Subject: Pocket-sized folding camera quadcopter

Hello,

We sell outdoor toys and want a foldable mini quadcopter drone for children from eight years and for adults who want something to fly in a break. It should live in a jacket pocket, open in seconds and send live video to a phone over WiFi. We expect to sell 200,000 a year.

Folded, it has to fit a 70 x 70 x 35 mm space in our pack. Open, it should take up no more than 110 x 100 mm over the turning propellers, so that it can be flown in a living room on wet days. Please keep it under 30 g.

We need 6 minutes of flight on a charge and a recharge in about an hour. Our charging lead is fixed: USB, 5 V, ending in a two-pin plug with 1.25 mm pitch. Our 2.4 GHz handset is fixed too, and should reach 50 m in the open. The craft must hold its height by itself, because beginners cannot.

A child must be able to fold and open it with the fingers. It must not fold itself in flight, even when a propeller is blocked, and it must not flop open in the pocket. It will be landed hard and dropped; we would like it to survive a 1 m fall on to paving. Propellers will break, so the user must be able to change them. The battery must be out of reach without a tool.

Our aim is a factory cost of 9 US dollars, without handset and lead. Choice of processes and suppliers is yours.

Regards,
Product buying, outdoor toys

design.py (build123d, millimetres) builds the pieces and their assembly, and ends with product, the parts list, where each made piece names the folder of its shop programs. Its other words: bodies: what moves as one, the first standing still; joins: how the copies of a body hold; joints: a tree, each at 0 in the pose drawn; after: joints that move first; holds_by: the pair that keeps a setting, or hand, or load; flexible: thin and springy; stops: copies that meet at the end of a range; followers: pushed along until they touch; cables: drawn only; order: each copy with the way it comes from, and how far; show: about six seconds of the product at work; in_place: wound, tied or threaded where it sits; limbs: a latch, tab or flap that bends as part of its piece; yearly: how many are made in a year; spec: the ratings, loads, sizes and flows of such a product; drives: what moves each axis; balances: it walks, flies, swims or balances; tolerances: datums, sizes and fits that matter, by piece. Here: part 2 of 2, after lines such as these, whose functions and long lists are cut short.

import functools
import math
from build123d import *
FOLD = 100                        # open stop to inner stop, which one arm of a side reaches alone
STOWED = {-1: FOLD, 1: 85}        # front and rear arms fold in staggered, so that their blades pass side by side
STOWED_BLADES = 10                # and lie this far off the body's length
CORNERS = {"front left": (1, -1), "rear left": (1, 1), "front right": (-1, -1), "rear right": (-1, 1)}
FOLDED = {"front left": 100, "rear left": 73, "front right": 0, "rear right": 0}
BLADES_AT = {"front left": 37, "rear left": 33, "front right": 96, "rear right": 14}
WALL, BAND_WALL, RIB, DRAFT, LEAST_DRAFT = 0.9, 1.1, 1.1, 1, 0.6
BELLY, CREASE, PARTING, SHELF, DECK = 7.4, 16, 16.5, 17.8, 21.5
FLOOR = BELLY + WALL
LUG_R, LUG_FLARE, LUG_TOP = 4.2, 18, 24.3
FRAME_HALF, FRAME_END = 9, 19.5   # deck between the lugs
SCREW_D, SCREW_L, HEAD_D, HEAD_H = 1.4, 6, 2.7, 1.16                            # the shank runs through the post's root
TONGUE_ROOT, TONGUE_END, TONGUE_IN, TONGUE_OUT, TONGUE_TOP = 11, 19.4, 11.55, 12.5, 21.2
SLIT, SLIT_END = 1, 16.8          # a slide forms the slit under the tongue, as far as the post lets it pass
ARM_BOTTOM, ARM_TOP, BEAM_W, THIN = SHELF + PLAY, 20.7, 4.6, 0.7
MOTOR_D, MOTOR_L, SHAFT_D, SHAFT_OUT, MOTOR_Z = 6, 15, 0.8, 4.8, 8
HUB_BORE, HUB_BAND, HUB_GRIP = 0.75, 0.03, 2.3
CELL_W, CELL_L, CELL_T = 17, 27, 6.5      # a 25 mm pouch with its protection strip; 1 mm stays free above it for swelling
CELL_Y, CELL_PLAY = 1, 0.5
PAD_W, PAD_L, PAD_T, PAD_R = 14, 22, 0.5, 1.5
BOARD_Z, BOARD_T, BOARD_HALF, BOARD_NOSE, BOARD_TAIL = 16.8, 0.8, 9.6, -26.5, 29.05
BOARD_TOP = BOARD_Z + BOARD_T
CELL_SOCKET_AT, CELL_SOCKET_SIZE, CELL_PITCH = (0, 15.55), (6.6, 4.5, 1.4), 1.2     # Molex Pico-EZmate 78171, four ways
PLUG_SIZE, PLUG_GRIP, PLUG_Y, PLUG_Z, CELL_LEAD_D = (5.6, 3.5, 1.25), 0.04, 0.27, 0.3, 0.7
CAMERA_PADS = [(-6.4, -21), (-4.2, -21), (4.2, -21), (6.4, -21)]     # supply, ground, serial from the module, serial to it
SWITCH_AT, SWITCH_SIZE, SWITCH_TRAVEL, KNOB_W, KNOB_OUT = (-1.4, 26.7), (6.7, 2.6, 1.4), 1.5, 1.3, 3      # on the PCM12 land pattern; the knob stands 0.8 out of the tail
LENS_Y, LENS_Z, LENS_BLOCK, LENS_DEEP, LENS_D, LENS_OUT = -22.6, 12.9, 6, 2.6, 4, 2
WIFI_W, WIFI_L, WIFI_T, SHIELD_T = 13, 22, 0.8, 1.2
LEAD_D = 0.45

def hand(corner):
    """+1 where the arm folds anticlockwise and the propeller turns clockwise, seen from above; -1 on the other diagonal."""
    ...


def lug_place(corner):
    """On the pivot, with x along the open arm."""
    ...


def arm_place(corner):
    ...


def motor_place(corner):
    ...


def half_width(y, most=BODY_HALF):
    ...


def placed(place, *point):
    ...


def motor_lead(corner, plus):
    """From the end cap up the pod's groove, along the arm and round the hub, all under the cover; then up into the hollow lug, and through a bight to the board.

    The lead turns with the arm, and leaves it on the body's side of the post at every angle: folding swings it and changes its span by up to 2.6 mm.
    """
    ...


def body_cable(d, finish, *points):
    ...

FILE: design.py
def cell_lead(k):
    """One of four, 20 to 30 mm long: from the cell's rear end through the tail, up between wall and board, and over the rear screw to the plug."""
    x, z, bend = (k - 1.5) * CELL_PITCH, BOARD_TOP + PLUG_Z + PLUG_SIZE[2] / 2, 3.2 * CELL_LEAD_D
    y, low, high = FRAME_END + 0.9 + k * (CELL_LEAD_D + 0.1), FLOOR + PAD_T + CELL_T / 2 + 0.7, BOARD_TOP + 2.1
    gap, start, rear = 1.65 - half_width(y), -5.8 + k * CELL_PITCH, CELL_Y + CELL_L / 2
    return body_cable(CELL_LEAD_D, "black plastic" if k < 2 else "red plastic",
                      (start, rear, low), (start, rear + 2, low), (start - 0.7, y - 1.4, low + 0.4), (gap + 1.3, y, low + 1.6), (gap, y, BOARD_Z - 0.6), (gap, y, high - bend + 0.2), (gap + 0.7, y, high - 0.6),
                      (gap + bend, y, high), (x - bend, y, high), (x - 0.7, y - 0.7, high - 0.35), (x, CELL_SOCKET_AT[1] + PLUG_Y + CELL_SOCKET_SIZE[1] / 2, z))


def wifi_lead(colour, pad):
    (x, y), top, end = pad, LUG_TOP + WIFI_T, -WIFI_L / 2
    land = math.copysign(4.2, x) if abs(x) < 5 else math.copysign(5.6, x)
    via = land if x < 0 else land - 1.4
    return body_cable(LEAD_D, f"{colour} plastic", (x, y, BOARD_TOP), (x, y, BOARD_TOP + 1.5), (x, -FRAME_END - 1.2, DECK), ((x + via) / 2, -FRAME_END - 0.3, LUG_TOP - 0.1), (via, -FRAME_END + 2.5, top),
                      (via, end - 3, top + 0.3), (land, end - 0.5, top + 0.5), (land, end + 1.2, top))


NUMBER = {c: k + 1 for k, c in enumerate(CORNERS)}
PAIR = {c: [d for d in CORNERS if hand(d) == hand(c)].index(c) + 1 for c in CORNERS}
ARM_OF = {c: f"Arm {'A' if hand(c) > 0 else 'B'}-{PAIR[c]}" for c in CORNERS}
PROP_OF = {c: f"Propeller {'CW' if hand(c) > 0 else 'CCW'}-{PAIR[c]}" for c in CORNERS}
STATOR_OF = {c: [f"Motor can-{n}", f"Motor magnet-{n}", f"Motor end cap-{n}", f"Motor bush-{2 * n - 1}", f"Motor bush-{2 * n}"] for c, n in NUMBER.items()}
MOTOR = "coreless brushed DC motor 615, 6 x 15 mm, 3.7 V 0.58 A, 60000 rpm, 0.8 mm shaft"
SWITCH = "miniature slide switch, SPDT, 0.3 A, 3 mm knob"


def pose(corner, fold, blades=None, turns=0):
    """Joint values for an arm folded by so much, with its blades pointing a given way after so many turns."""
    swing, twist = fold - FOLDED[corner], 0 if blades is None else blades - BLADES_AT[corner]
    return {f"{corner} fold": swing, f"{corner} rotor": swing - hand(corner) * twist + 360 * turns}


def blades_along_arm(corner):
    return {f"{corner} rotor": round(hand(corner) * (BLADES_AT[corner] - arm_place(corner).orientation.Z) + 90) % 180 - 90}


def others_clear(corner):
    """The other arms open with their blades across the body, and this arm's blades along it."""
    return {k: v for c in CORNERS if c != corner for k, v in pose(c, 0, 0).items()} | blades_along_arm(corner)


def stowed(corner, share):
    """An arm open (0) or folded away (1), with its blades the way that they stow."""
    sx, sy = CORNERS[corner]
    return pose(corner, share * STOWED[sy], 90 + sx * STOWED_BLADES, 5)


def detent(corner):
    sx, sy = CORNERS[corner]
    xs, ys = sorted(sx * x for x in (half_width(TONGUE_ROOT) - BAND_WALL - 0.4, TONGUE_OUT + 0.7)), sorted(sy * y for y in (TONGUE_ROOT + 0.7, TONGUE_END + 0.05))
    return {"name": f"{corner} detent", "of": "Chassis-1", "at": [sx * (TONGUE_IN + TONGUE_OUT) / 2, sy * TONGUE_ROOT, ARM_TOP - 0.7], "axis": [0, 0, sx * sy], "range": [0, 4.8],
            "box": [[xs[0], ys[0], SHELF + SLIT / 2], [xs[1], ys[1], DECK]]}


def each(what, *args):
    return {k: v for c in CORNERS for k, v in what(c, *args).items()}


def moulded(folder, material, finish):
    return {"folder": folder, "material": material, "finish": finish}


product = {
    "name": "Foldable mini quadcopter drone",
    "yearly": 200000,
    "pieces": {
        "Chassis": moulded("chassis", "ABS", "black plastic"),
        "Frame": moulded("frame", "ABS", "black plastic"),
        "Canopy": moulded("canopy", "PP", "white plastic"),
        "Arm A": moulded("arm_a", "PA6", "black plastic"),
        "Arm B": moulded("arm_b", "PA6", "black plastic"),
        "Arm cover": moulded("arm_cover", "PA6", "black plastic"),
        "Propeller CW": moulded("propeller_cw", "PA6", "#33383c plastic"),
        "Propeller CCW": moulded("propeller_ccw", "PA6", "#33383c plastic"),
        "Flight board": {"folder": "flight_board", "material": "FR4", "finish": "green plastic"},
        "Cell pad": {"folder": "cell_pad", "material": "foam", "finish": "white foam"},
        "Barometer foam": {"folder": "barometer_foam", "material": "foam", "finish": "black foam"},
        "Motor can": {"bought": MOTOR, "material": "steel DC01", "finish": "nickel", "grams": 0.7},
        "Motor magnet": {"bought": MOTOR, "finish": "nickel", "grams": 0.65},
        "Motor bush": {"bought": MOTOR, "material": "sintered bronze", "finish": "brass", "grams": 0.01},
        "Motor end cap": {"bought": MOTOR, "finish": "white plastic", "grams": 0.05},
        "Motor armature": {"bought": MOTOR, "finish": "copper", "grams": 0.28},
        "Pivot screw": {"bought": f"TAPPING {SCREW_D}x{SCREW_L}", "finish": "nickel"},
        "Board screw": {"bought": f"TAPPING {SCREW_D}x{SCREW_L}", "finish": "nickel"},
        "Cell": {"bought": "lithium polymer battery 651725, 3.7 V 0.2 Ah 30C, with protection circuit", "finish": "aluminium", "grams": 5.5},
        "Cell plug": {"bought": "Molex Pico-EZmate 78172-0004 plug on the cell's leads, 4 pins, 2.5 A each", "finish": "black plastic", "grams": 0.03},
        "Cell socket": {"bought": "Molex Pico-EZmate 78171-0004 socket, 4 pins, 2.5 A each", "finish": "black plastic", "grams": 0.04},
        "Glue spot": {"bought": "spot of neutral-cure silicone adhesive", "material": "silicone", "finish": "white rubber", "grams": 0.005},
        "Camera": {"bought": "0.3 megapixel camera module on a flexible tail", "finish": "black plastic", "grams": 0.2},
        "WiFi module": {"bought": "2.4 GHz WiFi video module with serial sleep command, 3.7 V 0.7 W", "finish": "blue plastic", "grams": 1},
        "Aerial": {"bought": "insulated copper wire 0.5 mm, cut to 31 mm", "material": "copper", "finish": "white plastic", "grams": 0.03},
        "Lead sleeve": {"bought": "heat-shrink sleeve 1.5 mm, cut to 2 mm", "finish": "black rubber", "grams": 0.002, "flexible": True},
        "Switch body": {"bought": SWITCH, "finish": "nickel", "grams": 0.06},
        "Switch slider": {"bought": SWITCH, "finish": "black plastic", "grams": 0.01},
        "Charging socket": {"bought": "Molex PicoBlade 53048-0210 socket, 2 pins, 1 A", "finish": "white plastic", "grams": 0.07},
    },
    "bodies": {
        "body": ["Chassis-1"],
        **{f"{c} arm": [ARM_OF[c], f"Arm cover-{n}", f"Lead sleeve-{n}", *STATOR_OF[c]] for c, n in NUMBER.items()},
        **{f"{c} propeller": [PROP_OF[c], f"Motor armature-{n}"] for c, n in NUMBER.items()},
        "slider": ["Switch slider-1"],
    },
    "joins": [
        # The camera takes a drop of glue, and the glue spots are silicone. The other "glue" is pressure-sensitive: the pads' and the foam's own, and undrawn tape under the WiFi module.
        # The upper pad keeps its top liner, and guards the pouch from the board's solder joints. The foam is stuck round its edge only, clear of the barometer's port
        ["Canopy-1", "Chassis-1", "snap"], ["Cell pad-1", "Chassis-1", "glue"], ["Cell-1", "Cell pad-1", "glue"], ["Cell pad-2", "Cell-1", "glue"], ["Camera-1", "Chassis-1", "glue"],
        ["WiFi module-1", "Frame-1", "glue"], ["Barometer foam-1", "Flight board-1", "glue"], ["Switch body-1", "Flight board-1", "solder"], ["Charging socket-1", "Flight board-1", "solder"],
        ["Aerial-1", "Flight board-1", "solder"], ["Cell socket-1", "Flight board-1", "solder"], ["Cell plug-1", "Cell socket-1", "press"],
        *[[f"Glue spot-{n}", "Flight board-1", "glue"] for n in NUMBER.values()],
        *[[f"Motor can-{n}", ARM_OF[c], "press"] for c, n in NUMBER.items()],
        *[[f"Arm cover-{n}", ARM_OF[c], "snap"] for c, n in NUMBER.items()],
        *[[PROP_OF[c], f"Motor armature-{n}", "press"] for c, n in NUMBER.items()],
    ],
    "joints": [
        # The detent clicks in when open and when stowed, and drags on the rim in between with more than the motor's torque.
        # Either arm of a side reaches its inner stop, and the other then stows beside it.
        *[{"name": f"{c} fold", "type": "hinge", "on": "body", "moves": f"{c} arm", "at": list(placed(lug_place(c), 0, 0, ARM_TOP)), "axis": [0, 0, hand(c)],
           "range": [-FOLDED[c], FOLD - FOLDED[c]], "holds_by": [ARM_OF[c], f"{c} detent"],
           "after": others_clear(c)} for c in CORNERS],
        *[{"name": f"{c} rotor", "type": "hinge", "on": f"{c} arm", "moves": f"{c} propeller", "at": list(motor_place(c).position), "axis": [0, 0, -hand(c)],
           "after": {f"{d} fold": -FOLDED[d] for d in CORNERS if FOLDED[d]}} for c in CORNERS],
        {"name": "power switch", "type": "slide", "on": "body", "moves": "slider", "at": [*SWITCH_AT, BOARD_TOP], "axis": [-1, 0, 0], "range": [0, SWITCH_TRAVEL],
         "holds_by": ["Switch slider-1", "Switch body-1"]},
    ],
    "stops": [
        *[{"joint": f"{c} fold", "at": at - FOLDED[c], "between": [ARM_OF[c], "Chassis-1"]} for c in CORNERS for at in (0, FOLD)],
        *[{"joint": "power switch", "at": at, "between": ["Switch slider-1", "Switch body-1"]} for at in (0, SWITCH_TRAVEL)],
    ],
    "limbs": [detent(c) for c in CORNERS],
    "followers": [{"joint": f"{c} detent", "between": [f"{c} detent", ARM_OF[c]], "toward": -1} for c in CORNERS],
    # 0.59 mN m an ampere: 0.3 mN m at the rated current, which hovering stays under. In bursts of 0.8 A the propeller lets the motor reach 36,000 rpm and lifts 12 g.
    "drives": [{"joint": f"{c} rotor", "by": [f"Motor can-{n}", f"Motor armature-{n}"], "rated": 0.0003, "peak": 0.0011, "speed": 216000, "brake": False} for c, n in NUMBER.items()],
    "balances": True,
    # The hub's bore is held closer than the other moulded sizes, so that every propeller grips its shaft.
    "tolerances": {name: {"features": [{"at": [HUB_BORE / 2, 0, MOTOR_Z + MOTOR_L + SHAFT_OUT - HUB_GRIP / 2], "size": [-HUB_BAND, HUB_BAND]}]} for name in ("Propeller CW", "Propeller CCW")},
    # VBAT: the cell, 3.7 V, 1.4 A in hover, 1.7 A on average and 3.6 A at full throttle. It feeds each motor's plus lead; Q1 to Q4 (5 A each) switch the minus leads from the controller's timers.
    #   One blocked motor takes 1.7 A; all four pull the cell down to 2.9 V and take 5.5 A. The cell bears 6 A, and its plug has two contacts a pole.
    #   The controller ramps the throttle, reads the sag at VSENSE, and stops the motors within half a second of a stall.
    # VSW: VBAT through the slide switch, 0.25 A, for the WiFi module (red and black leads; it sends on the yellow one and listens on the green one), the lamps and the regulator. The motors' current does not pass the switch.
    #   After a minute with the motors off, the controller puts the WiFi module to sleep over the green lead; in flight the propellers blow through the canopy's eyes and scallops.
    # VUSB: 5 V from a plain USB lead, bought and left out like the handset, at the socket in the tail. U6, set by its resistor, gives the cell 0.2 A (1C) and stops at 4.2 V; D8 glows in the switch's notch until then, with the switch off.
    # +3V0: from the regulator, 50 mA, for the controller, the radio, and the gyroscope and barometer on I2C. With it off, the gate pull-downs stop the motors.
    "cables": [
        *[motor_lead(c, plus) for c in CORNERS for plus in (True, False)],
        *[cell_lead(k) for k in range(4)],
        *[wifi_lead(colour, pad) for colour, pad in zip(("red", "black", "yellow", "green"), CAMERA_PADS)],
        body_cable(0.3, "orange plastic", (0, LENS_Y + LENS_DEEP - 0.3, LENS_Z + LENS_BLOCK / 2), (0, LENS_Y + LENS_DEEP - 0.3, BOARD_TOP + 1), (0, -FRAME_END - 0.8, DECK + 0.5),
                   (0, -FRAME_END + 0.3, LUG_TOP + 0.3), (0, -FRAME_END + 3.5, LUG_TOP + WIFI_T + 0.5), (0, 0.5 - WIFI_L / 2, LUG_TOP + WIFI_T + 0.5)),
    ],
    # The controller is programmed at its test pads beforehand. The motors' leads are soldered to the dead board once the arms are on, and the cell is plugged in after that.
    # The WiFi module's leads are soldered ahead of the frame's nose, with the module in place and the switch off. Soldering is no step here
    "order": [
        *[{"group": f"{c} arm", "steps": [
            {"put": [ARM_OF[c]]},
            {"put": [*STATOR_OF[c], f"Motor armature-{n}"], "from": [0, 0, 1], "travel": 16},
            {"put": [f"Lead sleeve-{n}"], "from": [0, 0, 1], "travel": 5},
            {"put": [f"Arm cover-{n}"], "from": [0, 0, 1], "travel": 14}]} for c, n in NUMBER.items()],
        {"group": "board", "steps": [
            {"put": ["Flight board-1"]},
            {"put": ["Switch body-1", "Switch slider-1"], "from": [0, 0, 1], "travel": 5},
            {"put": ["Aerial-1", "Cell socket-1", "Barometer foam-1"], "from": [0, 0, 1], "travel": 5},
            {"put": ["Charging socket-1"], "from": [0, 0, -1], "travel": 5}]},
        {"put": ["Chassis-1"]},
        {"put": ["Cell pad-1", "Camera-1"], "from": [0, 0, 1], "travel": 18},
        {"put": ["Cell-1"], "from": [0, 0, 1], "travel": 18},
        {"put": ["Cell pad-2"], "from": [0, 0, 1], "travel": 10},
        {"put": ["@board"], "from": [0, 0, 1], "travel": 14},
        {"put": ["Board screw-1", "Board screw-2"], "from": [0, 0, 1], "travel": 12},
        *[{"put": [f"@{c} arm"], "from": [0, 0, 1], "travel": 30} for c in CORNERS],
        {"put": [f"Glue spot-{n}" for n in NUMBER.values()], "in_place": "poured"},
        {"put": ["Cell plug-1"], "from": [0, 0, 1], "travel": 5},
        {"put": ["Frame-1"], "from": [0, 0, 1], "travel": 12},
        {"put": [f"Pivot screw-{n}" for n in NUMBER.values()], "from": [0, 0, 1], "travel": 10},
        {"put": ["WiFi module-1"], "from": [0, 0, 1], "travel": 8},
        {"put": ["Canopy-1"], "from": [0, 0, 1], "travel": 14},
        *[{"put": [PROP_OF[c]], "from": [0, 0, 1], "travel": 10} for c in ("front right", "rear right", "rear left", "front left")],
    ],
    "show": [
        {"move": pose("rear left", 0), "seconds": 0.7},
        {"move": pose("front left", 0), "seconds": 0.7},
        {"move": {"power switch": SWITCH_TRAVEL}, "seconds": 0.3},
        {"light": True, "seconds": 0.3},
        {"move": each(stowed, 0), "seconds": 2.6, "steady": True},
        {"move": {"power switch": 0}, "seconds": 0.3},
        {"move": each(stowed, 1), "seconds": 1.2},
    ],
    "spec": {"grams": 22, "volts": 3.7, "watts": 6.5, "run_hours": 0.1, "use": "toy, outdoor", "rpm": 36000},
}
